Hello,

We make fittings for oil-filled transformers and need a pointer-type oil level gauge, float included, for small conservators. It must show the level at the tank and warn the control room when the oil is too low or too high. We expect to build 3,000 a year. Bench fitters set and test each gauge by hand, and we have no automatic assembly line.

The conservator is round, 500 mm inside, and the gauge sits at the centre of its end wall. The opening is 82 mm, with four M10 studs on a 116 mm circle, and pad and wall are 30 mm thick together. The flange is the 140 mm trade size and takes the stocked 100 x 90 x 5 mm gasket. The nuts must accept a ring spanner. Please keep the projection from the tank face under 105 mm and the mass under 2.2 kg, as one person holds the gauge while starting the nuts.

The gauge should follow at least 300 mm of oil level, on ten divisions, and be good to half a division. When the tank is drained the float may drop freely from top to bottom, and nothing may bend.

The oil reaches 90 °C and the air runs from -30 to +55 °C. The oil side must hold 3 bar. The outside must meet IP55. Alarms must be adjustable and replaceable with the oil still in the tank.

Each alarm switches 220 V, 3 A AC or 1 A DC, and closes before the float reaches the end of its travel. The panel uses one common wire, one wire per alarm, and earth, all 1.5 mm². The cable is 6 to 12 mm thick and comes from below through an M20 x 1.5 entry to IEC 60423. Insulation must withstand 2,000 V for one minute and a 4 kV impulse.

Regards

The designer's answer:

**What the tank allows**

1. **Arm of 200 mm, swinging 60° each way.** The arm swings parallel to the end wall, so the float's outer edge stays on one radius: 200 + 40 = 240 mm in a 250 mm tank. The level range is 2 × 200 × sin 60° = 346 mm. A swing of 45° gives only 283 mm, below the 300 mm asked. A swing of 75° gives more range, but the float's turning moment fades with the cosine of the angle. An arm swinging along the tank could be longer, but would need bevel gears to turn a pointer on the end wall.

2. **An 80 mm float.** It passes the 82 mm opening with 1 mm all round. In warm oil it displaces about 2.2 N when sunk, and the arm weighs about 1.2 N at the float's centre. At 60° this leaves (2.2 - 1.2) × 200 × 0.5 = 100 N mm to drive everything. A 60 mm ball displaces about 0.9 N, little more than its arm would weigh. The float is rigid closed-cell nitrile foam round a brass insert, because a hollow float sinks if it leaks.

3. **A long bearing carrier.** The arm's centreline lies 80 mm behind the tank face, so the float starts at 40 mm and clears the 30 mm wall by 10 mm.

**Getting the movement out without letting the oil out**

4. **Magnets through an unpierced wall.** A shaft through a lip seal is simpler, but the seal takes part of a 100 N mm budget, wears, and can be changed only with the tank drained. Two samarium-cobalt magnets on each side, 15 x 5 mm at 18 mm radius, couple the shafts 1:1. One north and one south face forward on each holder, so they lock in only one position.

5. **A 4 mm aluminium wall.** At 3 bar the stress is about 0.75 × 0.3 × 38.5² / 4² = 21 MPa, low for cast A356, which yields at about 80 MPa or more even untreated. Magnet faces stand 1 mm off each side, 6 mm apart. Their attraction pulls each shaft's 1 mm point onto a bronze pad, which sets the gap with little friction. The pads sit in raised bosses, so the wall keeps its 4 mm.

**Surviving a dry fall**

6. **Rubber stops at the crank.** A free fall releases 1.2 N × 0.346 m = 0.4 J. The arm is sized for 50 N at the float, an estimate to be tested. The crank meets a nitrile buffer at a lever of 21 mm, so the buffer takes 50 × 200 / 21.2 = 470 N and the switches take none.

7. **Rod and shaft.** The M8 rod sees 50 × 165 / 26.6 = 310 MPa at its thread root by the crank. This calls for 7075-T6, which yields at about 500 MPa; a general-purpose aluminium would bend. The 6 mm drive shaft sees (470 - 50) × 10.5 / 20.8 = 212 MPa at the outer bush, too close to the yield of soft stainless, so it is hardened 420.

**Alarms that can be reached from the front**

8. **Cam and two microswitches.** Ordinary reed switches do not break 220 W of DC. Microswitches with a blow-out magnet are offered for it. One brass cam on the pointer shaft works both. Even at the cam's full 10 mm radius, a lever force of 1.2 N would take only 12 N mm, well inside the float's 100. The magnets must carry it too; the torque at which they slip has still to be worked out and measured. Each switch slides 1 mm either way in slots and is set to trip about 4° before its stop, or 7 mm of oil. Threaded strips behind the plate let the fitter do this from the front.

9. **A plate and a bridge carry the pointer shaft.** Two pillars with spigots line up their bushes. The plate is glass-epoxy, which also insulates the switches. Bezel, glass, pointer and dial come off with the oil still in.

**Face, flange and cable box**

10. **Body waist of 88 mm.** This leaves 14 mm from each stud's axis for a ring spanner. The gasket groove is 3.75 mm deep, squeezing the 5 mm ring by 25%.

11. **Cable box on the side.** In line with the dial, a chamber for a gland 24 mm across would take the projection past 105 mm. At the side, the gland points down and the terminals can be reached alone. Three walled bays keep lugs apart and aimed at the entry. The earth screw has its own boss, sunk 8 mm.

12. **Covers that stop on metal.** Bezel and terminal cover seat metal to metal, so the screws cannot overload glass or rubber. Their flat gaskets are squeezed 15% and 20%. The bare seats also bond the covers to earth.

**Making 3,000 a year**

- Body: gravity die-cast A356 with three slides. The 10 mm flange is too thick for a sound pressure die casting. Seats carry 1 mm for machining.
- Bezel, terminal cover and carrier: die-cast A380, with draft and 0.5 mm on the machined seats.
- Shafts, bushes, pillars, magnet holders, cam, terminals and float insert: turned from bar, some then milled. Shaft journals are ground.
- Crank: sawn from square bar, drilled and tapped in one jig.
- Rod: cut from bar and threaded. Buffers: cut from nitrile tube. Window: cut from float glass.
- Dial, pointer, bridge, label, nut strips and thrust pads: laser-cut sheet. The switch plate is routed.
- Flat gaskets: cut on steel-rule dies. The window seal is pressed silicone.
- Terminal block and float: moulded round their metal inserts.
- Bought: magnets, switches, receptacles, tab caps, gland, grommet, pins and fasteners.

**Order of assembly**

1. Leak-test the body and bond in the thrust pads.
2. Build the carrier with bushes, buffers, stop pins, drive shaft, magnet holder and crank; screw it into the body.
3. On the bench, build the plate with switches, pointer shaft, magnet holder, cam, tab caps and wires.
4. Fit the grommet, feed the bare wire ends through it, lower the plate, and add pillars and bridge.
5. Solder the wires to the terminal block and screw it down.
6. Set both switches; fit dial, pointer, seal, glass, gasket and bezel. Test contacts and insulation.
7. Fit cover gasket, earth and terminal screws, then the cover with its gland.
8. Add the flange gasket. On site the fitter adds rod and float before mounting the gauge, then opens the cover to connect the cable.

**Check against the brief**

- Range of 300 mm: met, 346 mm.
- 500 mm tank: met, 10 mm clear round the float's whole swing.
- 82 mm opening: met by each piece; tilting the assembled arm through a 30 mm wall is to be tried.
- Studs, gasket and spanner: met.
- Projection under 105 mm: met, 93.1 mm over the bezel screws.
- Mass under 2.2 kg: met, 1.85 kg.
- Half a division, or 6°: to be tested; estimated error is up to 2.7° near the alarms.
- Free drop: to be tested, also at -30 °C, where nitrile stiffens; if the float then sees over 50 N, the buffers need a softer low-temperature grade. The stop pins see 470 × 9 / 21.2 = 200 MPa, about the yield of soft stainless, so they are cold-worked stainless.
- 3 bar: the wall meets it by calculation; every casting is leak-tested, and the flange joint is to be tested.
- Alarms before end of travel: met, by setting each switch about 4° ahead of its stop.
- Alarms serviced with oil in: access from the front is met; resetting the trip angle on a full tank, and changing a switch without dropping the loose nut strip behind it, are to be tried.
- Contacts: 3 A AC is within the 5 A rating; that this holds near 90 °C, and DC 1 A, are to be confirmed on the chosen switch's data sheet.
- Cable and entry: the entry is met, and three terminals and an earth screw take the panel's four 1.5 mm² wires; the gland is rated for 6 to 12 mm, but a 12 mm cable has no play in its 12 mm bore and is to be tried.
- Insulation, IP55 and temperature range: to be tested.

One trade-off remains. The divisions are equal angles, not equal heights: one is worth 42 mm of oil at mid-scale and 25 mm at the ends.

Each switch's unused middle tab is live, so the bezel may be opened only with the supply off. A fitter resetting an alarm may forget that, so a silicone cap also covers each of these tabs.

design.py (build123d, millimetres) builds the pieces and their assembly, and ends with product, the parts list, where each made piece names the folder of its shop programs. Its other words: bodies: what moves as one, the first standing still; joins: how the copies of a body hold; joints: a tree, each at 0 in the pose drawn; holds_by: the pair that keeps a setting, or hand, or load; stops: copies that meet at the end of a range; couples: gears, screws, belts and cables; followers: pushed along until they touch; order: each copy with the way it comes from, and how far; show: about six seconds of the product at work; stands: false if it is held, hung or bolted down; mounted: what a wall, door or bench holds; part_of: the larger machine; yearly: how many are made in a year; spec: the ratings, loads, sizes and flows of such a product; tools: tool points with their payload; harnesses: wires and cables with their ends, holds and runs, cut to length. Part 1 of 2:

FILE: design.py
"""Pointer oil level gauge, size 140: a float turns the pointer and an alarm cam through a closed wall, by magnets."""
from math import asin, copysign, cos, degrees, radians, sin, tan

from build123d import *

# Heights (_Z) run along the gauge's axis, from the tank's face toward the reader.

PITCH = {3: 0.5, 4: 0.7, 8: 1.25, 20: 1.5}
CLEAR = {3: 3.4, 4: 4.5}
LEAD_IN = 0.3  # chamfer of what is pressed in
WASHER_T, LOCK_T, THIN_WASHER_T, THIN_LOCK_T, SET_SCREW_L = 0.8, 0.9, 0.5, 0.8, 5
STOCK, BODY_STOCK, DRAFT = 0.5, 1, 1.5  # of the die castings
SLOPE = tan(radians(DRAFT))
SWING, POSE = 60, 36

# Tank flange, size 140: four M10 on 116, opening 82; the tank's face squeezes the 100 x 90 x 5 gasket by a quarter
FLANGE_D, FLANGE_T, FLANGE_FALL, BOLT_CIRCLE, BOLT_HOLE = 140, 10, 1.2, 116, 12
RING_OD, RING_ID, RING_T, GROOVE_OD, GROOVE_ID, GROOVE_DEPTH = 100, 90, 5, 99, 82.5, 3.75
NUT_ROOM = 14  # round each stud, for a ring spanner

# Body
DRUM_D, OIL_BORE, DRY_BORE, WALL_Z, WALL_T = BOLT_CIRCLE - 2 * NUT_ROOM, 78, 80, 21, 4
RIM_D, RIM_Z, RIM_T, CUP_D, CUP_Z = 134, 87, 6.5, 116, 68
RECESS_D, REGISTER_D, REGISTER_Z = 109, 80, 5
BOSS_R, BOSS_D, BOSS_TAP, PILLAR_ANGLE = 33, 9, 8.5, 160
PAD_X, PAD_Z, PAD_W, LAND_H = 64, 40, 58, 1
POCKET_D, PAD_TAP, WIRE_HOLE, WIRE_AT = 45, 9.5, 10, (-13, 0)
BLOCK_BOSS_D, BLOCK_SCREW_AT, EARTH_BOSS_D, EARTH_FACE_D, EARTH, EARTH_SUNK = 7, (7, 17), 9, 11, (8, -12), 8
FLOOR_Z = WALL_Z + WALL_T

# Bezel and window
BEZEL_D, BEZEL_H, BEZEL_T, WINDOW_D, BEVEL_D, BEVEL_H, STEP_D, SCREW_CIRCLE = 140, 16, 3, 97, 105, 1.8, 99.5, 123
SKIRT_ID = 134.6
GLASS_D, GLASS_T, GASKET_OD, LIP_H = 107, 4, 106.5, 5.3
GASKET_ID, GASKET_T, SEAL_ID, SEAL_H = WINDOW_D, 2, 91, 11  # gasket 50 and seal 60 Shore A, so that each gives 15%
SQUEEZE = 0.3  # of the flat gaskets; all rubber is drawn at its free size
GLASS_Z = RIM_Z - GASKET_T + SQUEEZE - GLASS_T

# Dial and pointer
DIAL_D, DIAL_Z = 100, 72
DIAL_T, DIAL_HOLE, LUG_D, DIAL_PLAY = 1, 7, 4, 0.2
SCALE_R, ARC_REACH, LINE_W, TICK_L, TICK_W, DIVISIONS = 40, 56.5, 1.2, 5, 0.7, 10
ZONE_IN, ZONE_OUT, ZONE_PITCH, DOT_D, DOT_R, DOT_ANGLES = 32.5, 40.5, 1.25, 3.4, 31.5, (172, 187)
GRAVER_ANGLE = 120
GRAVER_SINK = 0.5 / tan(radians(GRAVER_ANGLE / 2))  # depth of a line, per mm of its width
POINTER_Z, POINTER_T, POINTER_L, TIP_W, TAIL_L, TAIL_W, FORK_L, EYE_D = 73, 1, 35, 1.6, 14, 10.5, 7.5, 10
KEY_AF, KEY_H, EYE_PLAY = 4, 0.8, 0.1  # two flats key the pointer; their play trims its zero

# Shafts and magnetic coupling: the magnets pull each shaft's point onto a pad in the wall, which sets their gap
BORE, SHAFT_D, SHAFT_EDGE, POINT_D, END_PLAY, CROSS_PIN_D = 6, 5.96, 0.3, 1, 0.5, 2
BUSH_SEAT, BUSH_TIGHT, BUSH_L, BUSH_FLANGE_D, BUSH_FLANGE_T = 8, 0.03, 4, 11, 1
BUSH_BORE = BORE + BUSH_TIGHT  # closes by about 0.02 when pressed in
THRUST_D, THRUST_T, THRUST_SEAT, THRUST_BOSS_D = 8, 1.5, 8.2, 14
HOLDER_D, HOLDER_T, HUB_D, HOLDER_L, HOLDER_PIN_AT = 54, 7, 14, 13.5, 10
MAGNET_D, MAGNET_T, MAGNET_R, MAGNET_POCKET, MAGNET_PROUD, MAGNET_GAP = 15, 5, 18, 15.1, 3.5, 1
DRIVER_Z, FOLLOWER_Z, SHAFT_SUNK = WALL_Z - MAGNET_GAP, FLOOR_Z + MAGNET_GAP, THRUST_T - MAGNET_GAP

# Oil side: rod, stops and hardened shaft bear 50 N at the float, and the buffers keep a dry fall within that
CARRIER_D, CARRIER_T, NECK_D, FIN_T, BEAD_D, VENT_D, VENT_ANGLE = REGISTER_D - 0.1, 4, 15, 6, 12, 8, 105
CARRIER_L = 76  # the float clears a tank pad and wall of 30 together
CRANK_W, CRANK_BACK, CRANK_L, CRANK_GAP = 14, 8, 35, 1
STOP_D, STOP_DEPTH, STOP_R, BUFFER_D, BUFFER_L = 6, 14, 26, 16, 16
STOP_ANGLE = SWING + degrees(asin((CRANK_W + BUFFER_D) / 2 / STOP_R))
ARM_L, FLOAT_D, ROD_D, ROD_ENGAGED, ROD_TAP, ROD_THREAD = 200, 80, 8, 12, 14, 20  # rod and float are fitted on site, for a 500 mm tank
INSERT_AF, INSERT_L, INSERT_PROUD, INSERT_NECK, INSERT_GROOVES, INSERT_GROOVE_W = 13, 42, 5, 10, (28, 35), 3
NECK_Z = REGISTER_Z - CARRIER_L
ARM_Z = NECK_Z - BUSH_FLANGE_T - CRANK_GAP - CRANK_W / 2
INSERT_X = ARM_L - FLOAT_D / 2 - INSERT_PROUD
ROD_L = INSERT_X - CRANK_L + 2 * ROD_ENGAGED
DRIVE_SHAFT_L = WALL_Z - THRUST_T - ARM_Z + CRANK_W / 2

# Movement
PLATE_D, PLATE_SEAT, PLATE_T, BRIDGE_W, BRIDGE_T = 75, 77, 4, 16, 4
NOTCH_W, NOTCH_DEPTH = 8, 9  # the wires lie in it while the plate passes the grommet
PILLAR_AF, PILLAR_L, PILLAR_STUD, PILLAR_RUNOUT, PILLAR_TAP = 7, 18, 11, 3.7, 7
SPIGOT_HOLE, SPIGOT_D, SPIGOT_L, SPIGOT_EDGE = 5, 4.97, 2.5, 0.2
PLATE_Z = FOLLOWER_Z + HOLDER_L + END_PLAY
DECK_Z = PLATE_Z + PLATE_T
BRIDGE_Z = DECK_Z + PILLAR_L
POINTER_SHAFT_L, POINTER_STUD, RELIEF_D, RELIEF_W = POINTER_Z - FLOOR_Z - THRUST_T, 4.5, 2.3, 1
CAM_R, LOBE_R, DWELL, RAMP, CAM_T, CAM_L, CAM_SCREW_AT, FLAT, FLAT_L = 7.5, 10, 52, 35, 6, 12, 9, 2.5, 3
SWITCH_L, SWITCH_H, SWITCH_T, SWITCH_AT = 27.8, 15.9, 10.3, (-4, 24.4)  # miniature V size
SWITCH_HOLES, LEVER_PIVOT, ROLLER_AT, ROLLER_D = [(-11.1, -5.15), (11.1, 5.15)], (-11, -9.6), (4, -14.2), 4.8
SWITCH_SET = 1  # each switch slides so far each way, until it trips 4 degrees before the stop
TAB_L, TAB_W, TAB_T, TAB_TIGHT, TAB_PITCH, FLAG_AT, FLAG_H, STRIP_W, STRIP_T = 7, 4.8, 0.5, 0.08, 5, 2.5, 10, 7, 3
SWITCH_Z = DECK_Z + SWITCH_T / 2
CAM_Z = SWITCH_Z - CAM_T / 2
FLAT_AT = CAM_Z + CAM_SCREW_AT - FLOOR_Z - THRUST_T

# Terminal box
COVER_W, COVER_R, COVER_T, COVER_H, COVER_SCREWS, COVER_GASKET_T = 56, 5, 5, 33, 44, 1.5
MOUTH_D, FOOT_HOLE, FOOT_D, FOOT_H = 46, 8, 7.5, COVER_GASKET_T - SQUEEZE  # the cover's feet pass through the gasket and stop on the pad
CAP_D, CAP_WALL, LABEL_D, LABEL_T = 50, 2.5, 40, 0.5
SPOUT_D, SPOUT_L, SPOUT_AT, GLAND_M, GLAND_GAP, GLAND_THREAD = 29, 36, 15.5, 20, 1.6, 6  # cable entry M20 x 1.5, IEC 60423
O_RING_ID, O_RING_CORD = 19, 2  # bears on the faced spout, outside the thread
GLAND_BORE, GLAND_L, GLAND_SEAL_D, GLAND_SEAL_L, GRIP_AT = 12, 22.5, 15, 9, 16.5  # bore and seal
BLOCK_D, BLOCK_T, BLOCK_FLAT, RIB_T, RIB_H, KEEL_W, KEEL_H = 43, 3, 5, 2, 7, 11, 6.5
TERMINAL_PITCH, TERMINAL_Y, TERMINAL_Z = 9.5, 6.5, BLOCK_T + 0.5
TERMINAL_AF, TERMINAL_L, TERMINAL_TAP, WAIST_D, WAIST_AT, WAIST_W, POST_D, POST_L = 5.5, 8.5, 5.5, 4.6, 5, 1.5, 3.5, 6.5
TURRET_D, TURRET_W, TURRET_AT = 2.5, 1.5, (0.5, 2.5)  # two grooves, from the post's end, each for one wire
PAD = Plane((PAD_X, 0, PAD_Z), x_dir=(0, 0, -1), z_dir=(1, 0, 0))
SPOUT = Plane((0, -SPOUT_L, SPOUT_AT), x_dir=(1, 0, 0), z_dir=(0, -1, 0))
UP, DOWN = (Align.CENTER, Align.CENTER, Align.MIN), (Align.CENTER, Align.CENTER, Align.MAX)

# Wires on the switch plate: a run is a free length and the points that it is led through; the low switch's mirror the high one's
TIE_AT, TIE_HOLE, TIE_SPAN, PAIR_D, PAIR_L = (21, 9), 3, 5.5, 3.3, 20  # each switch's pair is tied down between two holes, clear of the cam
COM_RUN = 44, (23, 26, 66), (27.5, 22.5, 56), (24, 16, 46.5)  # the bows let a switch slide in its slots
NO_RUN = 44, (24.5, 20.5, 66), (29.5, 20.5, 56), (25, 16, 46.5)

# Wires in the terminal box, from the middle of the pad
FORK_AT, FAN_AT = (*WIRE_AT, -30), (0, -8, -16.5)  # the ends of the sleeve, whose loop lets the block come out 45 to be soldered
LOOP_RUN = 56, (*WIRE_AT, -19), (-15.5, -8, -9), (-7, -17.5, -13)
POSTS = {"post1a": (0, 0, 18), "post1b": (0, 1, 19), "post2": (1, 0, 15), "post3": (2, 0, 19)}  # terminal, groove, length out of the sleeve
CABLE_D, JACKET_IN, CORE_L = 8, 9.5, (30, 28, 30)  # the site's cable, with its jacket 2 past the gland's thread
EARTH_RUN = 46, (-5, -17, 17), (-13, -12, 5)  # longest, so that it would part last
RING_LUG_T, EARTH_EYE_D, EARTH_LUG_L, BARREL_D, BARREL_L, BARREL_Z = 0.8, 8, 12, 3.5, 5, 1.5


def polar(r, angle):
    return r * cos(radians(angle)), r * sin(radians(angle))


def circle_of(r, count, start=0):
    return [polar(r, start + 360 * k / count) for k in range(count)]


BOLTS = circle_of(BOLT_CIRCLE / 2, 4, 45)
BEZEL_SCREWS = circle_of(SCREW_CIRCLE / 2, 6)
CARRIER_SCREWS = circle_of(BOSS_R, 3, 60)
VENTS = [polar(BOSS_R, side * VENT_ANGLE) for side in (1, -1)]
STOPS = [polar(STOP_R, 180 - side * STOP_ANGLE) for side in (1, -1)]
PILLARS = circle_of(BOSS_R, 2, PILLAR_ANGLE)
MAGNETS = circle_of(MAGNET_R, 2, 90)
CORNERS = [(x * COVER_SCREWS / 2, y * COVER_SCREWS / 2) for x, y in ((1, 1), (-1, 1), (-1, -1), (1, -1))]
BLOCK_SCREWS = [(side * BLOCK_SCREW_AT[0], BLOCK_SCREW_AT[1]) for side in (1, -1)]
TERMINALS = [(k * TERMINAL_PITCH, TERMINAL_Y) for k in (-1, 0, 1)]
SWITCH_SCREWS = [(SWITCH_AT[0] + x, side * (SWITCH_AT[1] + y)) for side in (-1, 1) for x, y in SWITCH_HOLES]
TIE_HOLES = [(TIE_AT[0] + k * TIE_SPAN / 2, side * TIE_AT[1]) for side in (-1, 1) for k in (-1, 1)]
TICKS = [180 - SWING + 2 * SWING * k / DIVISIONS for k in range(DIVISIONS + 1)]
STROKES = [(angle, 0, SCALE_R - TICK_L, SCALE_R, TICK_W) for angle in TICKS[1:-1]]
STROKES += [(angle, k * ZONE_PITCH, ZONE_IN, ZONE_OUT, LINE_W) for angle in (TICKS[-1], TICKS[0]) for k in range(-2, 3)]  # alarm zones
DOTS = [polar(DOT_R, angle) for angle in DOT_ANGLES]  # filling marks


def outline(*corners, plane=Plane.XZ):
    """A closed sketch through the corners; a third number rounds that corner."""
    with BuildSketch(plane) as sketch:
        Polygon(*[c[:2] for c in corners], align=None)
        for x, y, radius in (c for c in corners if len(c) == 3):
            fillet(sketch.vertices().sort_by_distance((x, y, 0))[0], radius)
    return sketch.sketch


def tapped(d, depth):
    """Blind threads at the current locations, drilled three pitches deeper."""
    Cylinder(d / 2, depth, align=DOWN, mode=Mode.SUBTRACT)
    Cylinder((d - PITCH[d]) / 2, depth + 3 * PITCH[d], align=DOWN, mode=Mode.SUBTRACT)


def ring(outside, inside, thickness):
    with BuildPart() as part:
        Cylinder(outside / 2, thickness, align=UP)
        Hole(inside / 2)
    return part.part


def pad_pocket():
    """The wiring room in the side pad, less two bosses for the terminal block and a lower one, whose earth lug lies clear of the joint."""
    with BuildPart() as part:
        with BuildSketch(PAD.offset(BODY_STOCK)):
            Circle(POCKET_D / 2)
        extrude(amount=-PAD_X / 2, taper=DRAFT)
        for sunk, size, places in ((0, BLOCK_BOSS_D, BLOCK_SCREWS), (EARTH_SUNK, EARTH_BOSS_D, [EARTH])):
            with BuildSketch(PAD.offset(BODY_STOCK - sunk)):
                for at in map(Vector, places):
                    SlotCenterPoint((at + POCKET_D / 2 * at.normalized()) / 2, at, size)
            extrude(amount=-PAD_X / 2, taper=-DRAFT, mode=Mode.SUBTRACT)
        Cylinder(DRUM_D / 2, RIM_Z, align=UP, mode=Mode.SUBTRACT)
    return part.part


def body_casting():
    drum, cup, rim, flange = DRUM_D / 2, CUP_D / 2, RIM_D / 2 + BODY_STOCK, FLANGE_D / 2 + BODY_STOCK
    ledge, top, eaves = DIAL_Z + BODY_STOCK, RIM_Z + BODY_STOCK, FLANGE_T - FLANGE_FALL / 3
    recess, half, foot, apex = RECESS_D / 2 - BODY_STOCK, PAD_W / 2, PAD_Z - FLANGE_T + 1, flange + 5
    pocket = pad_pocket()
    with BuildPart() as pad:  # drafted from the parting
        extrude(PAD.offset(-LAND_H) * outline((foot, -half), (foot, half), (-half, half, 2), (-half - half * SLOPE, 0), (-half, -half, 2), plane=Plane.XY), -PAD_X / 2)
        with BuildSketch():
            Circle(drum - 1)
            with Locations(BOLTS):
                SlotCenterToCenter(NUT_ROOM, 2 * NUT_ROOM)
        extrude(amount=top, mode=Mode.SUBTRACT)
        with BuildSketch(PAD.offset(-LAND_H)):
            RectangleRounded(COVER_W + 0.5, COVER_W + 0.5, COVER_R)
        extrude(amount=LAND_H + BODY_STOCK, taper=5)
    with BuildPart() as part:
        with Locations(Pos(Z=eaves + FLANGE_FALL / 2) * Rot(Z=45) * Rot(X=90)):  # the flange's front is drafted toward each slide
            Wedge(2 * apex, FLANGE_FALL, 2 * apex, apex, apex, apex, apex)
        Cylinder(flange, top, align=UP, mode=Mode.INTERSECT)
        Hole(drum - 1)
        revolve(outline((0, WALL_Z), (OIL_BORE / 2 - WALL_Z * SLOPE, WALL_Z, 2), (OIL_BORE / 2, -BODY_STOCK), (flange, -BODY_STOCK),
                        (flange, eaves), (drum, eaves, 3), (drum, CUP_Z - 2, 2), (cup, CUP_Z), (cup, RIM_Z - RIM_T, 1),
                        (rim, RIM_Z - RIM_T + 1), (rim, top), (recess, top), (recess - (top - ledge) * SLOPE, ledge, 1.5),
                        (DRY_BORE / 2, ledge), (DRY_BORE / 2 - (ledge - FLOOR_Z) * SLOPE, FLOOR_Z, 2), (0, FLOOR_Z)), Axis.Z)
        add(pad.part)
        add(pocket, mode=Mode.SUBTRACT)
        for start, end, places in ((WALL_Z, REGISTER_Z - BODY_STOCK, CARRIER_SCREWS), (FLOOR_Z, PLATE_Z + BODY_STOCK, PILLARS)):
            with BuildSketch(Plane.XY.offset(start)):  # screw bosses, tied to the drum
                for at in map(Vector, places):
                    SlotCenterPoint(at + 2.5 * at.normalized(), at, BOSS_D)
            extrude(amount=end - start, taper=DRAFT)
            with BuildSketch(Plane.XY.offset(start)):  # takes the thrust pad, so the wall keeps its thickness
                Circle(THRUST_BOSS_D / 2)
            extrude(amount=copysign(THRUST_T, end - start), taper=30)
    return part.part


def make_body():
    casting = body_casting()
    with BuildPart() as part:
        add(casting)
        Cylinder(FLANGE_D / 2, RIM_Z, align=UP, mode=Mode.INTERSECT)
        add(ring(GROOVE_OD, GROOVE_ID, GROOVE_DEPTH), mode=Mode.SUBTRACT)
        add(Pos(Z=DIAL_Z) * ring(FLANGE_D, RIM_D, RIM_Z), mode=Mode.SUBTRACT)
        Cylinder(REGISTER_D / 2, REGISTER_Z, align=UP, mode=Mode.SUBTRACT)
        with Locations((0, 0, WALL_Z - THRUST_T), (0, 0, FLOOR_Z)):
            Cylinder(THRUST_SEAT / 2, THRUST_T, align=UP, mode=Mode.SUBTRACT)
        with Locations(BOLTS):
            Cylinder(BOLT_HOLE / 2, FLANGE_T + 1, align=UP, mode=Mode.SUBTRACT)
        with Locations([Location((x, y, REGISTER_Z), (180, 0, 0)) for x, y in CARRIER_SCREWS], [Pos(x, y, PLATE_Z) for x, y in PILLARS]):
            tapped(4, BOSS_TAP)
        with Locations((0, 0, PLATE_Z)):
            Cylinder(PLATE_SEAT / 2, BODY_STOCK, align=UP, mode=Mode.SUBTRACT)
        with Locations((0, 0, DIAL_Z)):
            Cylinder(RECESS_D / 2, RIM_Z, align=UP, mode=Mode.SUBTRACT)
            Cylinder((DIAL_D + DIAL_PLAY) / 2, DIAL_T, align=DOWN, mode=Mode.SUBTRACT)
            with Locations((0, DIAL_D / 2)):
                Cylinder((LUG_D + DIAL_PLAY) / 2, DIAL_T, align=DOWN, mode=Mode.SUBTRACT)
        with Locations([(x, y, RIM_Z) for x, y in BEZEL_SCREWS]):
            Hole(4 / 2, RIM_T)
        with Locations(PAD):
            Box(PAD_W, PAD_W, BODY_STOCK, align=UP, mode=Mode.SUBTRACT)
            with Locations(WIRE_AT):
                Hole(WIRE_HOLE / 2, PAD_X / 2)
            with Locations(EARTH):
                Hole(EARTH_FACE_D / 2, EARTH_SUNK)
            with Locations(*CORNERS, (*EARTH, -EARTH_SUNK)):
                tapped(4, PAD_TAP)
            with Locations(BLOCK_SCREWS):
                tapped(3, PAD_TAP)
    return part.part


def bezel_casting():
    """Its seat lies on z = 0; the skirt hangs over the body's rim."""
    out, skirt, window, end = BEZEL_D / 2, SKIRT_ID / 2, WINDOW_D / 2, BEZEL_T - BEZEL_H - STOCK
    lean = BEZEL_H * SLOPE / 2
    with BuildPart() as part:
        revolve(outline((window - STOCK + lean, -STOCK), (skirt - STOCK - 3 * lean, -STOCK, 0.8), (skirt - STOCK, end), (out, end),
                        (out - lean, BEZEL_T, 0.8), (BEVEL_D / 2, BEZEL_T), (STEP_D / 2, BEZEL_T - BEVEL_H), (window - STOCK, BEZEL_T - BEVEL_H)), Axis.Z)
    return part.part


def make_bezel():
    casting = bezel_casting()
    with BuildPart() as part:
        add(casting)
        split(bisect_by=Plane.XY.offset(BEZEL_T - BEZEL_H))
        Cylinder(SKIRT_ID / 2, BEZEL_H, align=DOWN, mode=Mode.SUBTRACT)
        Hole(WINDOW_D / 2)
        with Locations(BEZEL_SCREWS):
            Hole(CLEAR[4] / 2)
    return part.part


def make_window():
    with BuildPart() as part:
        Cylinder(GLASS_D / 2, GLASS_T, align=UP)
    return part.part


def make_window_seal():
    """Holds the dial's edge down and carries the glass; its lip keeps the glass off the metal and centres the bezel gasket."""
    glass, recess, lip = GLASS_D / 2, RECESS_D / 2, SEAL_H + LIP_H
    with BuildPart() as part:
        revolve(outline((SEAL_ID / 2, 0), (glass, 0), (recess, SEAL_H - 1), (recess, lip), (glass, lip), (glass, SEAL_H), (WINDOW_D / 2, SEAL_H)), Axis.Z)
    return part.part


def make_bezel_gasket():
    return ring(GASKET_OD, GASKET_ID, GASKET_T)


def make_flange_gasket():
    return ring(RING_OD, RING_ID, RING_T)


def vee(r, width):
    """The cut of the engraving point, r from the axis."""
    return outline((r - width / 2, 0), (r, -width * GRAVER_SINK), (r + width / 2, 0))


def stroke(length, width):
    with BuildPart() as part:
        extrude(Rot(Z=90) * vee(0, width), length, dir=(1, 0, 0))
        with Locations((0, 0), Pos(length, 0) * Rot(Z=180)):
            add(revolve(outline((0, 0), (0, -width * GRAVER_SINK), (width / 2, 0), plane=Plane.YZ), Axis.Z, 180, mode=Mode.PRIVATE))
    return part.part


def make_dial():
    with BuildPart() as part:
        with BuildSketch():
            Circle(DIAL_D / 2)
            with Locations((0, DIAL_D / 2)):
                Circle(LUG_D / 2)
            Circle(DIAL_HOLE / 2, mode=Mode.SUBTRACT)
        extrude(amount=DIAL_T)
        for angle, side, inner, outer, width in STROKES:
            with Locations(Rot(Z=angle) * Pos(inner, side, DIAL_T)):
                add(stroke(outer - inner, width), mode=Mode.SUBTRACT)
        revolve(Pos(Z=DIAL_T) * Rot(Z=180 - ARC_REACH) * vee(SCALE_R, LINE_W), Axis.Z, 2 * ARC_REACH, mode=Mode.SUBTRACT)
        for x, y in DOTS:
            revolve(Pos(x, y, DIAL_T) * vee((DOT_D - LINE_W) / 2, LINE_W), Axis((x, y, 0), (0, 0, 1)), mode=Mode.SUBTRACT)
        with Locations((0, 0, DIAL_T)), Locations(DOTS):
            Cone(0, TICK_W / 2, TICK_W * GRAVER_SINK, align=DOWN, mode=Mode.SUBTRACT)
    return part.part


def make_pointer():
    with BuildPart() as part:
        with BuildSketch():
            add(outline((POINTER_L, -TIP_W / 2, 0.6), (POINTER_L, TIP_W / 2, 0.6), (-TAIL_L, TAIL_W / 2, 0.8), (-FORK_L, 0, 0.5),
                        (-TAIL_L, -TAIL_W / 2, 0.8), plane=Plane.XY))
            Circle(EYE_D / 2)
        extrude(amount=POINTER_T)
        with BuildSketch():
            Circle((BORE + EYE_PLAY) / 2)
            Rectangle(EYE_D, KEY_AF + EYE_PLAY, mode=Mode.INTERSECT)
        extrude(amount=POINTER_T, mode=Mode.SUBTRACT)
    return part.part


def shaft(length):
    """From its point, with the hole for the holder's pin."""
    with BuildPart() as part:
        Cylinder(SHAFT_D / 2, length, align=UP)
        chamfer(part.edges().sort_by(Axis.Z)[0], (SHAFT_D - POINT_D) / 2)
        with Locations(Location((0, 0, HOLDER_PIN_AT - SHAFT_SUNK), (90, 0, 0))):
            Hole(CROSS_PIN_D / 2)
    return part.part


def make_pointer_shaft():
    with BuildPart() as part:
        add(shaft(POINTER_SHAFT_L + KEY_H))
        with Locations((-FLAT - BORE / 2, 0, FLAT_AT)):  # for the cam's screw
            Box(BORE, BORE, FLAT_L, mode=Mode.SUBTRACT)
        with Locations((0, 0, POINTER_SHAFT_L)):
            Cylinder(3 / 2, POINTER_STUD, align=UP)
            with GridLocations(0, KEY_AF + BORE, 1, 2):
                Box(BORE, BORE, KEY_H, align=UP, mode=Mode.SUBTRACT)
        chamfer(part.edges().sort_by(Axis.Z)[-1], 0.4)
        add(Pos(Z=POINTER_SHAFT_L + KEY_H) * ring(BORE, RELIEF_D, RELIEF_W), mode=Mode.SUBTRACT)
    return part.part


def make_drive_shaft():
    with BuildPart() as part:
        add(shaft(DRIVE_SHAFT_L))
        chamfer(part.edges().sort_by(Axis.Z)[-1], SHAFT_EDGE)
        with Locations(Location((0, 0, DRIVE_SHAFT_L - CRANK_W / 2), (90, 0, 0))):
            Hole(CROSS_PIN_D / 2)
    return part.part


def make_bush():
    with BuildPart() as part:
        Cylinder(BUSH_FLANGE_D / 2, BUSH_FLANGE_T, align=DOWN)
        Cylinder((BUSH_SEAT + BUSH_TIGHT) / 2, BUSH_L, align=UP)
        chamfer(part.edges().sort_by(Axis.Z)[-1], LEAD_IN)
        Hole(BUSH_BORE / 2)
    return part.part


def make_thrust_pad():
    with BuildPart() as part:
        Cylinder(THRUST_D / 2, THRUST_T, align=UP)
    return part.part


def make_magnet_holder():
    """Steel, to close the field behind a north and a south magnet. Their faces, on z = 0, stand clear of it, or it would short them."""
    with BuildPart() as part:
        Cylinder(HOLDER_D / 2, HOLDER_T, align=UP)
        Cylinder(HUB_D / 2, HOLDER_L, align=UP)
        split(bisect_by=Plane.XY.offset(MAGNET_PROUD))
        Hole(BORE / 2)
        with Locations(MAGNETS):
            Hole(MAGNET_POCKET / 2, MAGNET_T)
        with Locations(Location((0, 0, HOLDER_PIN_AT), (90, 0, 0))):
            Hole(CROSS_PIN_D / 2)
    return part.part


def cam_profile():
    """One ramp lifts the low switch's roller, the other the high one's: 1.9 at the stop, the last 0.5 after it trips."""
    crest, foot = DWELL / 2, DWELL / 2 + RAMP
    with BuildSketch() as sketch:
        with BuildLine():
            CenterArc((0, 0), LOBE_R, -crest, DWELL)
            Line(polar(LOBE_R, crest), polar(CAM_R, foot))
            CenterArc((0, 0), CAM_R, foot, 360 - 2 * foot)
            Line(polar(CAM_R, -foot), polar(LOBE_R, -crest))
        make_face()
    return sketch.sketch


def make_cam():
    with BuildPart() as part:
        extrude(cam_profile(), CAM_T)
        Cylinder(HUB_D / 2, CAM_L, align=UP)
        Hole(BORE / 2)
        with Locations(Location((0, 0, CAM_SCREW_AT), (0, -90, 0))):
            Cylinder(3 / 2, CAM_R, align=UP, mode=Mode.SUBTRACT)
    return part.part


def make_switch_plate():
    with BuildPart() as part:
        Cylinder(PLATE_D / 2, PLATE_T, align=UP)
        Hole(BUSH_SEAT / 2)
        with Locations(PILLARS):
            Hole(SPIGOT_HOLE / 2)
        with Locations(TIE_HOLES):
            Hole(TIE_HOLE / 2)
        with BuildSketch():
            with Locations(SWITCH_SCREWS):
                SlotCenterToCenter(2 * SWITCH_SET, CLEAR[3], rotation=90)
            with Locations((PLATE_D / 2, 0)):
                SlotOverall(2 * NOTCH_DEPTH, NOTCH_W)
        extrude(amount=PLATE_T, mode=Mode.SUBTRACT)
    return part.part


def make_nut_strip():
    """Lies behind the plate and can't turn, so a switch is set from the front."""
    with BuildPart() as part:
        with BuildSketch():
            SlotCenterPoint((0, 0), SWITCH_HOLES[1], STRIP_W)
        extrude(amount=STRIP_T)
        with Locations(SWITCH_HOLES):
            Hole(3 / 2)
    return part.part


def make_pillar():
    """Its spigots fit plate and bridge, and so line up their bushes."""
    with BuildPart() as part:
        with BuildSketch():
            RegularPolygon(PILLAR_AF / 2, 6, major_radius=False)
        extrude(amount=PILLAR_L)
        add(Pos(Z=-SPIGOT_L) * pin(SPIGOT_D, PILLAR_L + 2 * SPIGOT_L, SPIGOT_EDGE))
        Cylinder(4 / 2, PILLAR_STUD, align=DOWN)
        chamfer(part.edges().sort_by(Axis.Z)[0], 0.5)
        with Locations((0, 0, PILLAR_L + SPIGOT_L)):
            tapped(3, PILLAR_TAP)
    return part.part


def make_bridge():
    with BuildPart() as part:
        with BuildSketch():
            SlotOverall(PLATE_D, BRIDGE_W)
        extrude(amount=BRIDGE_T)
        Hole(BUSH_SEAT / 2)
        with PolarLocations(BOSS_R, 2):
            Hole(SPIGOT_HOLE / 2)
    return part.part


def carrier_casting():
    """Its seat lies on z = 0; the neck reaches through the tank's wall, with a fin for each stop pin."""
    end = CARRIER_L + STOCK
    with BuildPart() as part:
        with BuildSketch(Plane.XY.offset(-STOCK)):
            Circle(CARRIER_D / 2 + STOCK)
        extrude(amount=CARRIER_T + STOCK, taper=2 * DRAFT)
        with BuildSketch(Plane.XY.offset(CARRIER_T)) as neck:
            Circle(NECK_D / 2)
            for at in STOPS:
                SlotCenterPoint(Vector(at) / 2, at, FIN_T)
            with Locations(STOPS):
                Circle(BEAD_D / 2)
            fillet(neck.edges().filter_by(GeomType.LINE).vertices(), 2)
        extrude(amount=end - CARRIER_T, taper=0.75)
        fillet(part.faces().filter_by(Plane.XY).sort_by(Axis.Z)[1].inner_wires()[0].edges(), 0.8)
        for hole, places in ((BUSH_SEAT, [(0, 0)]), (STOP_D, STOPS)):  # cored from both ends
            mouth = hole / 2 - 0.3
            core = revolve(outline((0, -STOCK), (mouth, -STOCK), (mouth - STOCK, CARRIER_L / 2), (mouth, end), (0, end)), Axis.Z, mode=Mode.PRIVATE)
            with Locations(places):
                add(core, mode=Mode.SUBTRACT)
    return part.part


def make_carrier():
    casting = carrier_casting()
    with BuildPart() as part:
        add(casting)
        Cylinder(CARRIER_D / 2, CARRIER_L, align=UP, mode=Mode.INTERSECT)
        Hole(BUSH_SEAT / 2)
        with Locations(CARRIER_SCREWS):
            Hole(CLEAR[4] / 2)
        with Locations(VENTS):  # air leaves at the top, oil drains at the bottom
            Hole(VENT_D / 2)
        with Locations([(x, y, CARRIER_L) for x, y in STOPS]):
            Hole(STOP_D / 2, STOP_DEPTH)
            Hole(STOP_D / 2 - 0.1, STOP_DEPTH + 1)
    return part.part


def make_buffer():
    return ring(BUFFER_D, STOP_D, BUFFER_L)


def make_crank():
    with BuildPart() as part:
        with BuildSketch(Plane.YZ.offset(-CRANK_BACK)):
            Rectangle(CRANK_W, CRANK_W)
        extrude(amount=CRANK_BACK + CRANK_L)
        Hole(BORE / 2)
        with Locations(Plane.XZ):
            Hole(CROSS_PIN_D / 2)
        with Locations(Plane.YZ.offset(CRANK_L)):
            tapped(ROD_D, ROD_TAP)
    return part.part


def pin(d, length, edge):
    with BuildPart() as part:
        Cylinder(d / 2, length, align=UP)
        chamfer(part.edges().filter_by(GeomType.CIRCLE), edge)
    return part.part


def make_rod():
    return pin(ROD_D, ROD_L, 0.5)


def insert_blank():
    """The hexagon holds it in the foam against turning, the grooves against pulling; its weight sinks the float to its middle."""
    with BuildPart() as part:
        with BuildSketch():
            RegularPolygon(INSERT_AF / 2, 6, major_radius=False)
        extrude(amount=-INSERT_L)
        with Locations([(0, 0, -at - INSERT_GROOVE_W) for at in INSERT_GROOVES]):
            add(ring(2 * INSERT_AF, INSERT_NECK, INSERT_GROOVE_W), mode=Mode.SUBTRACT)
    return part.part


def make_float_insert():
    with BuildPart() as part:
        add(insert_blank())
        tapped(ROD_D, ROD_TAP)
    return part.part


def make_float():
    with BuildPart() as part:
        with Locations((0, 0, INSERT_X - ARM_L)):
            Sphere(FLOAT_D / 2)
        add(insert_blank(), mode=Mode.SUBTRACT)
    return part.part


def cover_room():
    inside, roof = CAP_D / 2 - CAP_WALL, COVER_H - CAP_WALL
    with BuildPart() as part:
        revolve(outline((0, -STOCK), (inside, -STOCK), (inside - roof * SLOPE, roof, 1.5), (0, roof)), Axis.Z)
    return part.part


def cover_casting():
    room = cover_room()
    with BuildPart() as part:
        with BuildSketch(Plane.XY.offset(-STOCK)):
            RectangleRounded(COVER_W, COVER_W, COVER_R)
        extrude(amount=COVER_T + STOCK, taper=DRAFT)
        with BuildSketch(Plane.XY.offset(COVER_T)):
            Circle(CAP_D / 2)
        extrude(amount=COVER_H - COVER_T, taper=1)
        fillet(part.edges().sort_by(Axis.Z)[-1], 1.5)
        fillet(part.faces().filter_by(Plane.XY).sort_by(Axis.Z)[1].inner_wires()[0].edges(), 0.8)
        with BuildSketch(Plane.XY.offset(-STOCK)), Locations(CORNERS):
            Circle(FOOT_D / 2 + STOCK)
        extrude(amount=-FOOT_H, taper=5)
        with BuildSketch(SPOUT.offset(STOCK)):
            Circle(SPOUT_D / 2)
        extrude(amount=-SPOUT_L / 2, taper=-DRAFT)
        fillet(part.faces().sort_by(Axis.Y)[0].edges(), 1.5)
        add(room, mode=Mode.SUBTRACT)
        with BuildSketch(SPOUT.offset(STOCK)):
            Circle((GLAND_M - PITCH[GLAND_M]) / 2 - 0.3)
        extrude(amount=-SPOUT_L / 2, taper=DRAFT, mode=Mode.SUBTRACT)
    return part.part


def make_terminal_cover():
    casting = cover_casting()
    with BuildPart() as part:
        add(casting)
        split(bisect_by=Plane.XY.offset(-FOOT_H))
        split(bisect_by=SPOUT, keep=Keep.BOTTOM)
        with BuildSketch():
            Circle(COVER_W)
            with Locations(CORNERS):
                Circle(FOOT_D / 2, mode=Mode.SUBTRACT)
        extrude(amount=-FOOT_H, mode=Mode.SUBTRACT)
        with Locations(CORNERS):
            Hole(CLEAR[4] / 2)
        with Locations(SPOUT):
            Hole(GLAND_M / 2, SPOUT_L / 2)
    return part.part


def make_cover_gasket():
    with BuildPart() as part:
        with BuildSketch():
            RectangleRounded(COVER_W, COVER_W, COVER_R)
        extrude(amount=COVER_GASKET_T)
        Hole(MOUTH_D / 2)
        with Locations(CORNERS):
            Hole(FOOT_HOLE / 2)
    return part.part


def make_label():
    with BuildPart() as part:
        Cylinder(LABEL_D / 2, LABEL_T, align=UP)
    return part.part


def block_moulding():
    """Three walled bays lead the lugs toward the gland and part them from each other and from earthed metal."""
    bay = TERMINAL_PITCH - RIB_T
    with BuildPart() as part:
        with BuildSketch():
            Circle(BLOCK_D / 2)
            with Locations((0, -BLOCK_FLAT - BLOCK_D / 2)):  # room for the cable, and for a finger at the earth screw
                Rectangle(BLOCK_D, BLOCK_D, mode=Mode.SUBTRACT)
            fillet(vertices().group_by(Axis.Y)[0], 2)
        extrude(amount=BLOCK_T, taper=1)
        with BuildSketch(Plane.XY.offset(BLOCK_T)), Locations((0, 0.5 - BLOCK_FLAT)):
            RectangleRounded(3 * TERMINAL_PITCH + RIB_T, BLOCK_FLAT - 0.5 + TERMINAL_Y + bay / 2 + RIB_T, 1, align=(Align.CENTER, Align.MIN))
        extrude(amount=RIB_H, taper=1)
        with BuildSketch(Plane.XY.offset(BLOCK_T)), Locations([(x, y + bay / 2) for x, y in TERMINALS]):
            RectangleRounded(bay, BLOCK_D / 2, 1, align=(Align.CENTER, Align.MAX))
        extrude(amount=RIB_H, taper=-1, mode=Mode.SUBTRACT)
        with BuildSketch():
            SlotCenterPoint(*TERMINALS[1:], KEEL_W)
        extrude(amount=-KEEL_H, taper=1)
        with Locations(BLOCK_SCREWS):
            Hole(CLEAR[3] / 2)
    return part.part


def make_terminal_block():
    with BuildPart() as part:
        add(block_moulding())
        with Locations([(x, y, TERMINAL_Z) for x, y in TERMINALS]):
            add(terminal_blank(), mode=Mode.SUBTRACT)
    return part.part


def terminal_blank():
    """The lug's seat lies on z = 0; hexagon and waist key it into the block, and a solder post stands out behind."""
    with BuildPart() as part:
        with BuildSketch():
            RegularPolygon(TERMINAL_AF / 2, 6, major_radius=False)
        extrude(amount=-TERMINAL_L)
        add(Pos(Z=-WAIST_AT - WAIST_W) * ring(2 * TERMINAL_AF, WAIST_D, WAIST_W), mode=Mode.SUBTRACT)
        Cylinder(POST_D / 2, TERMINAL_L + POST_L, align=DOWN)
    return part.part


def make_terminal():
    with BuildPart() as part:
        add(terminal_blank())
        tapped(3, TERMINAL_TAP)
        with Locations([(0, 0, at - TERMINAL_L - POST_L) for at in TURRET_AT]):
            add(ring(TERMINAL_AF, TURRET_D, TURRET_W), mode=Mode.SUBTRACT)
    return part.part


# Bought parts
def pan_screw(d, length):
    head, high = {3: (5.6, 2.4), 4: (8, 3.1)}[d]
    with BuildPart() as part:
        revolve(outline((0, -length), (0.38 * d, -length), (d / 2, 0.12 * d - length), (d / 2, 0), (head / 2, 0), (head / 2, high, 0.7 * high), (0, high)), Axis.Z)
        for plane in (Plane.XZ, Plane.YZ):  # cross recess
            extrude(outline((0, 0.2 * high), (0.55 * d, high), (-0.55 * d, high), plane=plane), d / 8, both=True, mode=Mode.SUBTRACT)
    return part.part


def set_screw(d, length):
    with BuildPart() as part:
        Cylinder(d / 2, length, align=DOWN)
        chamfer(part.edges().sort_by(Axis.Z)[0], 0.12 * d)
        with BuildSketch():
            RegularPolygon(d / 4, 6, major_radius=False)
        extrude(amount=-d / 2, mode=Mode.SUBTRACT)
    return part.part


def hexagon(flats, height):
    with BuildPart() as part:
        with BuildSketch():
            RegularPolygon(flats / 2, 6, major_radius=False)
        extrude(amount=height)
        r, edge = 0.49 * flats, 0.04 * flats
        revolve(outline((0, 0), (r, 0), (1.2 * r, edge), (1.2 * r, height - edge), (r, height), (0, height)), Axis.Z, mode=Mode.INTERSECT)
    return part.part


def nut(d, flats, height):
    with BuildPart() as part:
        add(hexagon(flats, height))
        Hole(d / 2)
    return part.part


def cap_nut():
    with BuildPart() as part:
        add(hexagon(5.5, 2.4))
        revolve(outline((0, 2.4), (2.6, 2.4), (2.6, 6, 2.5), (0, 6)), Axis.Z)
        Hole(3 / 2, 3.6)
    return part.part


def stop_pin():
    with BuildPart() as part:
        revolve(outline((0, 0), (5.3, 0), (5.3, 3.7, 3.5), (0, 3.7)), Axis.Z)
        Cylinder(STOP_D / 2, BUFFER_L + STOP_DEPTH, align=DOWN)
        chamfer(part.edges().sort_by(Axis.Z)[0], LEAD_IN)
    return part.part


def gland():
    """Its shoulder lies on z = 0, with the O-ring's neck and the thread below."""
    r, neck, tip = GLAND_M / 2, O_RING_ID / 2, -GLAND_GAP - GLAND_THREAD
    crests = [(r - 0.8 * (k % 2), 3.5 + 0.75 * k) for k in range(7)]
    with BuildPart() as part:
        revolve(outline((0, tip), (r, tip), (r, -GLAND_GAP), (neck, -GLAND_GAP), (neck, 1), *crests, (r, 9),
                        (10.7, 9), (10.7, GLAND_L, 4), (0, GLAND_L)), Axis.Z)
        add(hexagon(24, 3.5), rotation=(0, 0, -15))
        with Locations((0, 0, 8.5)):
            add(hexagon(22, 9), rotation=(0, 0, 15))
        Hole(GLAND_BORE / 2)
        with Locations((0, 0, GRIP_AT)):
            Cylinder(GLAND_SEAL_D / 2, GLAND_SEAL_L, mode=Mode.SUBTRACT)
    return part.part


def grommet():
    with BuildPart() as part:
        revolve(outline((3, -6), (6, -6), (6, -4.5), (WIRE_HOLE / 2, -4.5), (WIRE_HOLE / 2, 0), (7, 0), (7, 1.5, 1), (3, 1.5)), Axis.Z)
    return part.part


def switch():
    with BuildPart() as part:
        with BuildSketch():
            RectangleRounded(SWITCH_L, SWITCH_H, 2.5)
            with Locations((LEVER_PIVOT[0], LEVER_PIVOT[1] + 1)):
                SlotCenterToCenter(2, 3, rotation=90)
        extrude(amount=SWITCH_T / 2, both=True)
        with Locations(LEVER_PIVOT):
            Box(4, 3.3, 5, mode=Mode.SUBTRACT)
            Hole(0.55)
        with Locations(SWITCH_HOLES):
            Hole(3.1 / 2)
        with Locations([((SWITCH_L + TAB_L) / 2, k * TAB_PITCH) for k in (-1, 0, 1)]):  # open, closed, common
            Box(TAB_L, TAB_T, TAB_W)
    return part.part


def switch_lever():
    with BuildPart() as part:
        with BuildSketch():
            SlotCenterPoint((Vector(LEVER_PIVOT) + Vector(ROLLER_AT)) / 2, ROLLER_AT, 1.4)
            with Locations(ROLLER_AT):
                Circle(ROLLER_D / 2)
        extrude(amount=2.4, both=True)
        with Locations(LEVER_PIVOT):
            Cylinder(0.5, SWITCH_T)
    return part.part


def receptacle():
    """About the tip of its tab; the wire leaves along z."""
    with BuildPart() as part:
        with Locations((-1, 0)):
            Box(11, 3.4, 7)
        with Locations((FLAG_AT, 0)):
            Cylinder(1.6, FLAG_H, align=UP)
        with Locations((-TAB_L / 2, 0)):
            Box(TAB_L, TAB_T - TAB_TIGHT, TAB_W, mode=Mode.SUBTRACT)
    return part.part


def tab_cap():
    """About the tip of its tab; covers the live one that has no wire, right up to the switch."""
    end = 1.2
    with BuildPart() as part:
        with Locations(((end - TAB_L) / 2, 0)):
            Box(TAB_L + end, 3, 7)
        with Locations((-TAB_L / 2, 0)):
            Box(TAB_L, TAB_T - TAB_TIGHT, TAB_W, mode=Mode.SUBTRACT)
    return part.part


def earth_lug():
    """About its eye, which lies on z = 0; the wire leaves along -x."""
    with BuildPart() as part:
        with BuildSketch():
            Circle(EARTH_EYE_D / 2)
            Rectangle(EARTH_LUG_L - BARREL_L / 2, BARREL_D - 1, align=(Align.MAX, Align.CENTER))
        extrude(amount=RING_LUG_T)
        Hole(4.3 / 2)
        with Locations(Location((-EARTH_LUG_L, 0, BARREL_Z), (0, 90, 0))):
            Cylinder(BARREL_D / 2, BARREL_L, align=UP)
    return part.part

# Places
FLIP, RADIAL = Rot(180, 0, 0), Rot(0, 90, 0)
GAUGE = Location((0, 0, ARM_L * sin(radians(POSE)) + FLOAT_D / 2), (90, 0, 0))
ROTOR = GAUGE * Rot(Z=180 + POSE)  # x runs along the pointer and the rod
HOLDERS = [ROTOR * Pos(Z=DRIVER_Z) * FLIP, ROTOR * Pos(Z=FOLLOWER_Z)]
CARRIER = GAUGE * Pos(Z=REGISTER_Z) * FLIP
ARM = ROTOR * Pos(Z=ARM_Z)
FLOAT = ARM * Pos(X=INSERT_X) * RADIAL * FLIP
SIDES = [side * Pos(*SWITCH_AT) for side in (FLIP, Location())]  # low, high
SWITCHES = [GAUGE * Pos(Z=SWITCH_Z) * side for side in SIDES]
TABS = [GAUGE * Pos(Z=SWITCH_Z) * Pos((side * Pos(SWITCH_L / 2 + TAB_L, k * TAB_PITCH)).position) for side in SIDES for k in (1, -1)]  # common, open
BOX = GAUGE * PAD.location
WIRE_WAY = BOX * Pos(*WIRE_AT, DRUM_D / 2 - PAD_X)
SEATS = [BOX * Pos(*at, TERMINAL_Z) for at in TERMINALS]
EARTH_SEAT = BOX * Pos(*EARTH, THIN_WASHER_T - EARTH_SUNK)
EARTH_LUG = EARTH_SEAT * Pos(Z=WASHER_T)  # between the two plain washers
COVER = BOX * Pos(Z=FOOT_H)
ENTRY = COVER * SPOUT.location
GLAND = ENTRY * Pos(Z=GLAND_GAP)

if __name__ == "__main__":
    bush, screw, washer, spring_washer, locknut = make_bush(), pan_screw(4, 10), ring(9, 4.3, WASHER_T), ring(7.6, 4.1, LOCK_T), nut(ROD_D, 13, 4)
    small_washer, small_lock = ring(7, 3.2, THIN_WASHER_T), ring(6.2, 3.1, THIN_LOCK_T)
    cross_pin = Rot(X=90) * Pos(Z=-CRANK_W / 2) * pin(CROSS_PIN_D, CRANK_W, 0.2)
    assembly = Compound(children=[
        GAUGE * make_body(),  # Body-1
        GAUGE * Pos(Z=GROOVE_DEPTH - RING_T) * make_flange_gasket(),  # Flange gasket-1
        CARRIER * make_carrier(),  # Carrier-1
        CARRIER * bush,  # Bush-1
        GAUGE * Pos(Z=NECK_Z) * bush,  # Bush-2
        GAUGE * Pos(Z=DECK_Z) * FLIP * bush,  # Bush-3
        GAUGE * Pos(Z=BRIDGE_Z + BRIDGE_T) * FLIP * bush,  # Bush-4
        *[CARRIER * Pos(*at, CARRIER_L) * make_buffer() for at in STOPS],  # Buffer
        *[CARRIER * Pos(*at, CARRIER_L + BUFFER_L) * stop_pin() for at in STOPS],  # Stop pin
        *[CARRIER * Pos(*at, CARRIER_T) * spring_washer for at in CARRIER_SCREWS],  # Lock washer
        *[CARRIER * Pos(*at, CARRIER_T + LOCK_T) * pan_screw(4, 12) for at in CARRIER_SCREWS],  # Carrier screw
        HOLDERS[0] * Pos(Z=SHAFT_SUNK) * make_drive_shaft(),  # Drive shaft-1
        HOLDERS[1] * Pos(Z=SHAFT_SUNK) * make_pointer_shaft(),  # Pointer shaft-1
        *[at * make_magnet_holder() for at in HOLDERS],  # Magnet holder
        *[at * Pos(*pocket) * pin(MAGNET_D, MAGNET_T, 0.2) for at in HOLDERS for pocket in MAGNETS],  # Magnet
        *[at * Pos(Z=-MAGNET_GAP) * make_thrust_pad() for at in HOLDERS],  # Thrust pad
        ARM * make_crank(),  # Crank-1
        *[at * Pos(Z=HOLDER_PIN_AT) * cross_pin for at in HOLDERS],  # Cross pin
        ARM * cross_pin,  # Cross pin-3
        ARM * Pos(X=CRANK_L - ROD_ENGAGED) * RADIAL * make_rod(),  # Rod-1
        ARM * Pos(X=CRANK_L) * RADIAL * locknut,  # Locknut-1
        FLOAT * locknut,  # Locknut-2
        FLOAT * make_float_insert(),  # Float insert-1
        FLOAT * make_float(),  # Float-1
        GAUGE * Pos(Z=PLATE_Z) * make_switch_plate(),  # Switch plate-1
        *[at * switch() for at in SWITCHES],  # Switch
        *[at * switch_lever() for at in SWITCHES],  # Switch lever
        *[at * receptacle() for at in TABS],  # Receptacle
        *[at * Pos(X=SWITCH_L / 2 + TAB_L) * tab_cap() for at in SWITCHES],  # Tab cap
        *[GAUGE * Pos(*at, DECK_Z + SWITCH_T) * small_washer for at in SWITCH_SCREWS],  # Switch washer
        *[GAUGE * Pos(*at, DECK_Z + SWITCH_T + THIN_WASHER_T) * small_lock for at in SWITCH_SCREWS],  # Switch lock washer
        *[GAUGE * Pos(*at, DECK_Z + SWITCH_T + THIN_WASHER_T + THIN_LOCK_T) * pan_screw(3, 20) for at in SWITCH_SCREWS],  # Switch screw
        *[GAUGE * Pos(Z=PLATE_Z - STRIP_T / 2) * side * Pos(Z=-STRIP_T / 2) * make_nut_strip() for side in SIDES],  # Nut strip
        ROTOR * Pos(Z=CAM_Z) * make_cam(),  # Cam-1
        ROTOR * Pos(-FLAT - SET_SCREW_L, 0, CAM_Z + CAM_SCREW_AT) * RADIAL * FLIP * set_screw(3, SET_SCREW_L),  # Cam screw-1
        *[GAUGE * Pos(*at, DECK_Z) * make_pillar() for at in PILLARS],  # Pillar
        GAUGE * Pos(Z=BRIDGE_Z) * Rot(Z=PILLAR_ANGLE) * make_bridge(),  # Bridge-1
        *[GAUGE * Pos(*at, BRIDGE_Z + BRIDGE_T) * small_washer for at in PILLARS],  # Bridge washer
        *[GAUGE * Pos(*at, BRIDGE_Z + BRIDGE_T + THIN_WASHER_T) * pan_screw(3, 8) for at in PILLARS],  # Bridge screw
        GAUGE * Pos(Z=DIAL_Z - DIAL_T) * make_dial(),  # Dial-1
        ROTOR * Pos(Z=POINTER_Z) * make_pointer(),  # Pointer-1
        ROTOR * Pos(Z=POINTER_Z + POINTER_T) * small_washer,  # Pointer washer-1
        ROTOR * Pos(Z=POINTER_Z + POINTER_T + THIN_WASHER_T) * cap_nut(),  # Cap nut-1
        GAUGE * Pos(Z=(DIAL_Z + GLASS_Z - SEAL_H) / 2) * make_window_seal(),  # Window seal-1
        GAUGE * Pos(Z=GLASS_Z) * make_window(),  # Window-1
        GAUGE * Pos(Z=GLASS_Z + GLASS_T) * make_bezel_gasket(),  # Bezel gasket-1
        GAUGE * Pos(Z=RIM_Z) * make_bezel(),  # Bezel-1
        *[GAUGE * Pos(*at, RIM_Z + BEZEL_T) * screw for at in BEZEL_SCREWS],  # Bezel screw
        WIRE_WAY * grommet(),  # Grommet-1
        BOX * make_terminal_block(),  # Terminal block-1
        *[BOX * Pos(*at, BLOCK_T) * pan_screw(3, 10) for at in BLOCK_SCREWS],  # Block screw
        *[at * make_terminal() for at in SEATS],  # Terminal
        *[at * Pos(Z=RING_LUG_T) * small_washer for at in SEATS],  # Terminal washer
        *[at * Pos(Z=RING_LUG_T + THIN_WASHER_T) * small_lock for at in SEATS],  # Terminal lock washer
        *[at * Pos(Z=RING_LUG_T + THIN_WASHER_T + THIN_LOCK_T) * pan_screw(3, 6) for at in SEATS],  # Terminal screw
        EARTH_SEAT * FLIP * ring(8, 4.3, THIN_WASHER_T),  # Earth washer-1
        *[EARTH_SEAT * Pos(Z=k * (WASHER_T + RING_LUG_T)) * washer for k in range(2)],  # Lug washer
        EARTH_LUG * earth_lug(),  # Earth lug-1
        EARTH_SEAT * Pos(Z=2 * WASHER_T + RING_LUG_T) * spring_washer,  # Lock washer-4
        EARTH_SEAT * Pos(Z=2 * WASHER_T + RING_LUG_T + LOCK_T) * screw,  # Earth screw-1
        BOX * Pos(Z=-SQUEEZE / 2) * make_cover_gasket(),  # Cover gasket-1
        COVER * make_terminal_cover(),  # Terminal cover-1
        *[COVER * Pos(*at, COVER_T) * washer for at in CORNERS],  # Cover washer
        *[COVER * Pos(*at, COVER_T + WASHER_T) * spring_washer for at in CORNERS],  # Lock washer
        *[COVER * Pos(*at, COVER_T + WASHER_T + LOCK_T) * pan_screw(4, 16) for at in CORNERS],  # Cover screw
        COVER * Pos(Z=COVER_H) * make_label(),  # Label-1
        ENTRY * Pos(Z=GLAND_GAP / 2) * Torus((O_RING_ID + O_RING_CORD) / 2, O_RING_CORD / 2),  # Gland O-ring-1
        GLAND * gland(),  # Gland-1
        GLAND * Pos(Z=GRIP_AT - GLAND_SEAL_L / 2) * ring(GLAND_SEAL_D, CABLE_D, GLAND_SEAL_L),  # Gland seal-1
    ])


def point(place, *at):
    return list((place * Pos(*at)).position)


def way(place, *along):
    return list((place * Pos(*along)).position - place.position)


def copies(name, last, first=1):
    return [f"{name}-{k}" for k in range(first, last + 1)]


def put(names, side, travel=30):
    return {"put": [names] if isinstance(names, str) else names, "from": side, "travel": travel}


def group(name, first, *steps):
    return {"group": name, "steps": [{"put": [first]}, *steps]}


def made(folder, material, finish, *threads):
    return {"folder": folder, "material": material, "finish": finish, "threads": list(threads)}


def thread(male, d, start, end):
    return {"male": male, "d": d, "pitch": PITCH[d], "from": start, "to": end}


def stainless(name):
    return {"bought": name, "material": "stainless steel 304", "finish": "stainless steel"}


def led(place, length, *points, side=1):
    return [length, *(point(place, x, side * y, z) for x, y, z in points)]


FRONT, BACK, RIGHT, LEFT, ABOVE, BELOW = [0, -1, 0], [0, 1, 0], [1, 0, 0], [-1, 0, 0], [0, 0, 1], [0, 0, -1]
OUTWARD, INWARD, ACROSS = way(ROTOR, 1, 0, 0), way(ROTOR, -1, 0, 0), way(ROTOR, 0, 1, 0)
LOW, HIGH = POSE - SWING, POSE + SWING
MICROSWITCH = "microswitch, V size, roller lever 1.2 N, blow-out magnet, 250 V AC 5 A, 220 V DC 1 A"
CABLE_GLAND = "cable gland M20 x 1.5, IP68, for 6 to 12 mm"
FLOAT_LIFT = 2.2  # newtons of warm oil that the sunk float displaces; the arm's weight takes half
SILVER = "#dcdedd paint"

# Wiring: terminal 1 is common, 2 low level, 3 high level; each net keeps its colour from the panel to its switch
AMPS, NETS, HALVES = 3, {"COM": "brown", "LOW": "black", "HIGH": "grey"}, {"low": -1, "high": 1}
LEADS = [("COM", "post1a", "low_com"), ("LOW", "post2", "low_no"), ("COM", "post1b", "high_com"), ("HIGH", "post3", "high_no")]

# Plugged and tied on the bench; the bare tails go out through the grommet as the movement goes in, and are hooked round the posts and soldered
SWITCH_LEADS = {
    "name": "Switch leads", "after": "Receptacle-4",
    "ends": {
        **{tab: {"on": f"Switch-{k // 2 + 1}", "drawn": f"Receptacle-{k + 1}", "by": "flag 4.8", "at": point(TABS[k], FLAG_AT, 0, FLAG_H), "out": FRONT,
                 "keyed": "by colour: brown on the outer tab"} for k, (*_, tab) in enumerate(LEADS)},
        **{post: {"on": f"Terminal-{k + 1}", "by": "solder", "out": BELOW,
                  "at": point(SEATS[k], 0, -TURRET_D / 2, TURRET_AT[groove] + TURRET_W / 2 - TERMINAL_L - POST_L)} for post, (k, groove, _) in POSTS.items()},
    },
    "holds": {  # ties of ETFE and a sleeve of silicone-coated glass, for the heat of the oil
        **{f"{name}_tie": {"tie": "Switch plate-1", "at": point(GAUGE, TIE_AT[0], side * TIE_AT[1], DECK_Z + PAIR_D / 2), "along": ABOVE} for name, side in HALVES.items()},
        "fork": {"at": point(BOX, *FORK_AT), "along": RIGHT},
        "fan": {"at": point(BOX, *FAN_AT), "along": ABOVE},
    },
    "runs": [
        *([f"{name}_com", *led(GAUGE, *COM_RUN, side=side), f"{name}_tie"] for name, side in HALVES.items()),
        *([f"{name}_no", *led(GAUGE, *NO_RUN, side=side), f"{name}_tie", PAIR_L, "fork"] for name, side in HALVES.items()),
        {"via": ["fork", *led(BOX, *LOOP_RUN), "fan"], "cover": "white sleeve"},
        *(["fan", length, post] for post, (*_, length) in POSTS.items()),
    ],
    "wires": [[net, f"{post}.1", f"{tab}.1", f"0.75 mm2 PTFE 600 V {NETS[net]}", AMPS] for net, post, tab in LEADS],
}
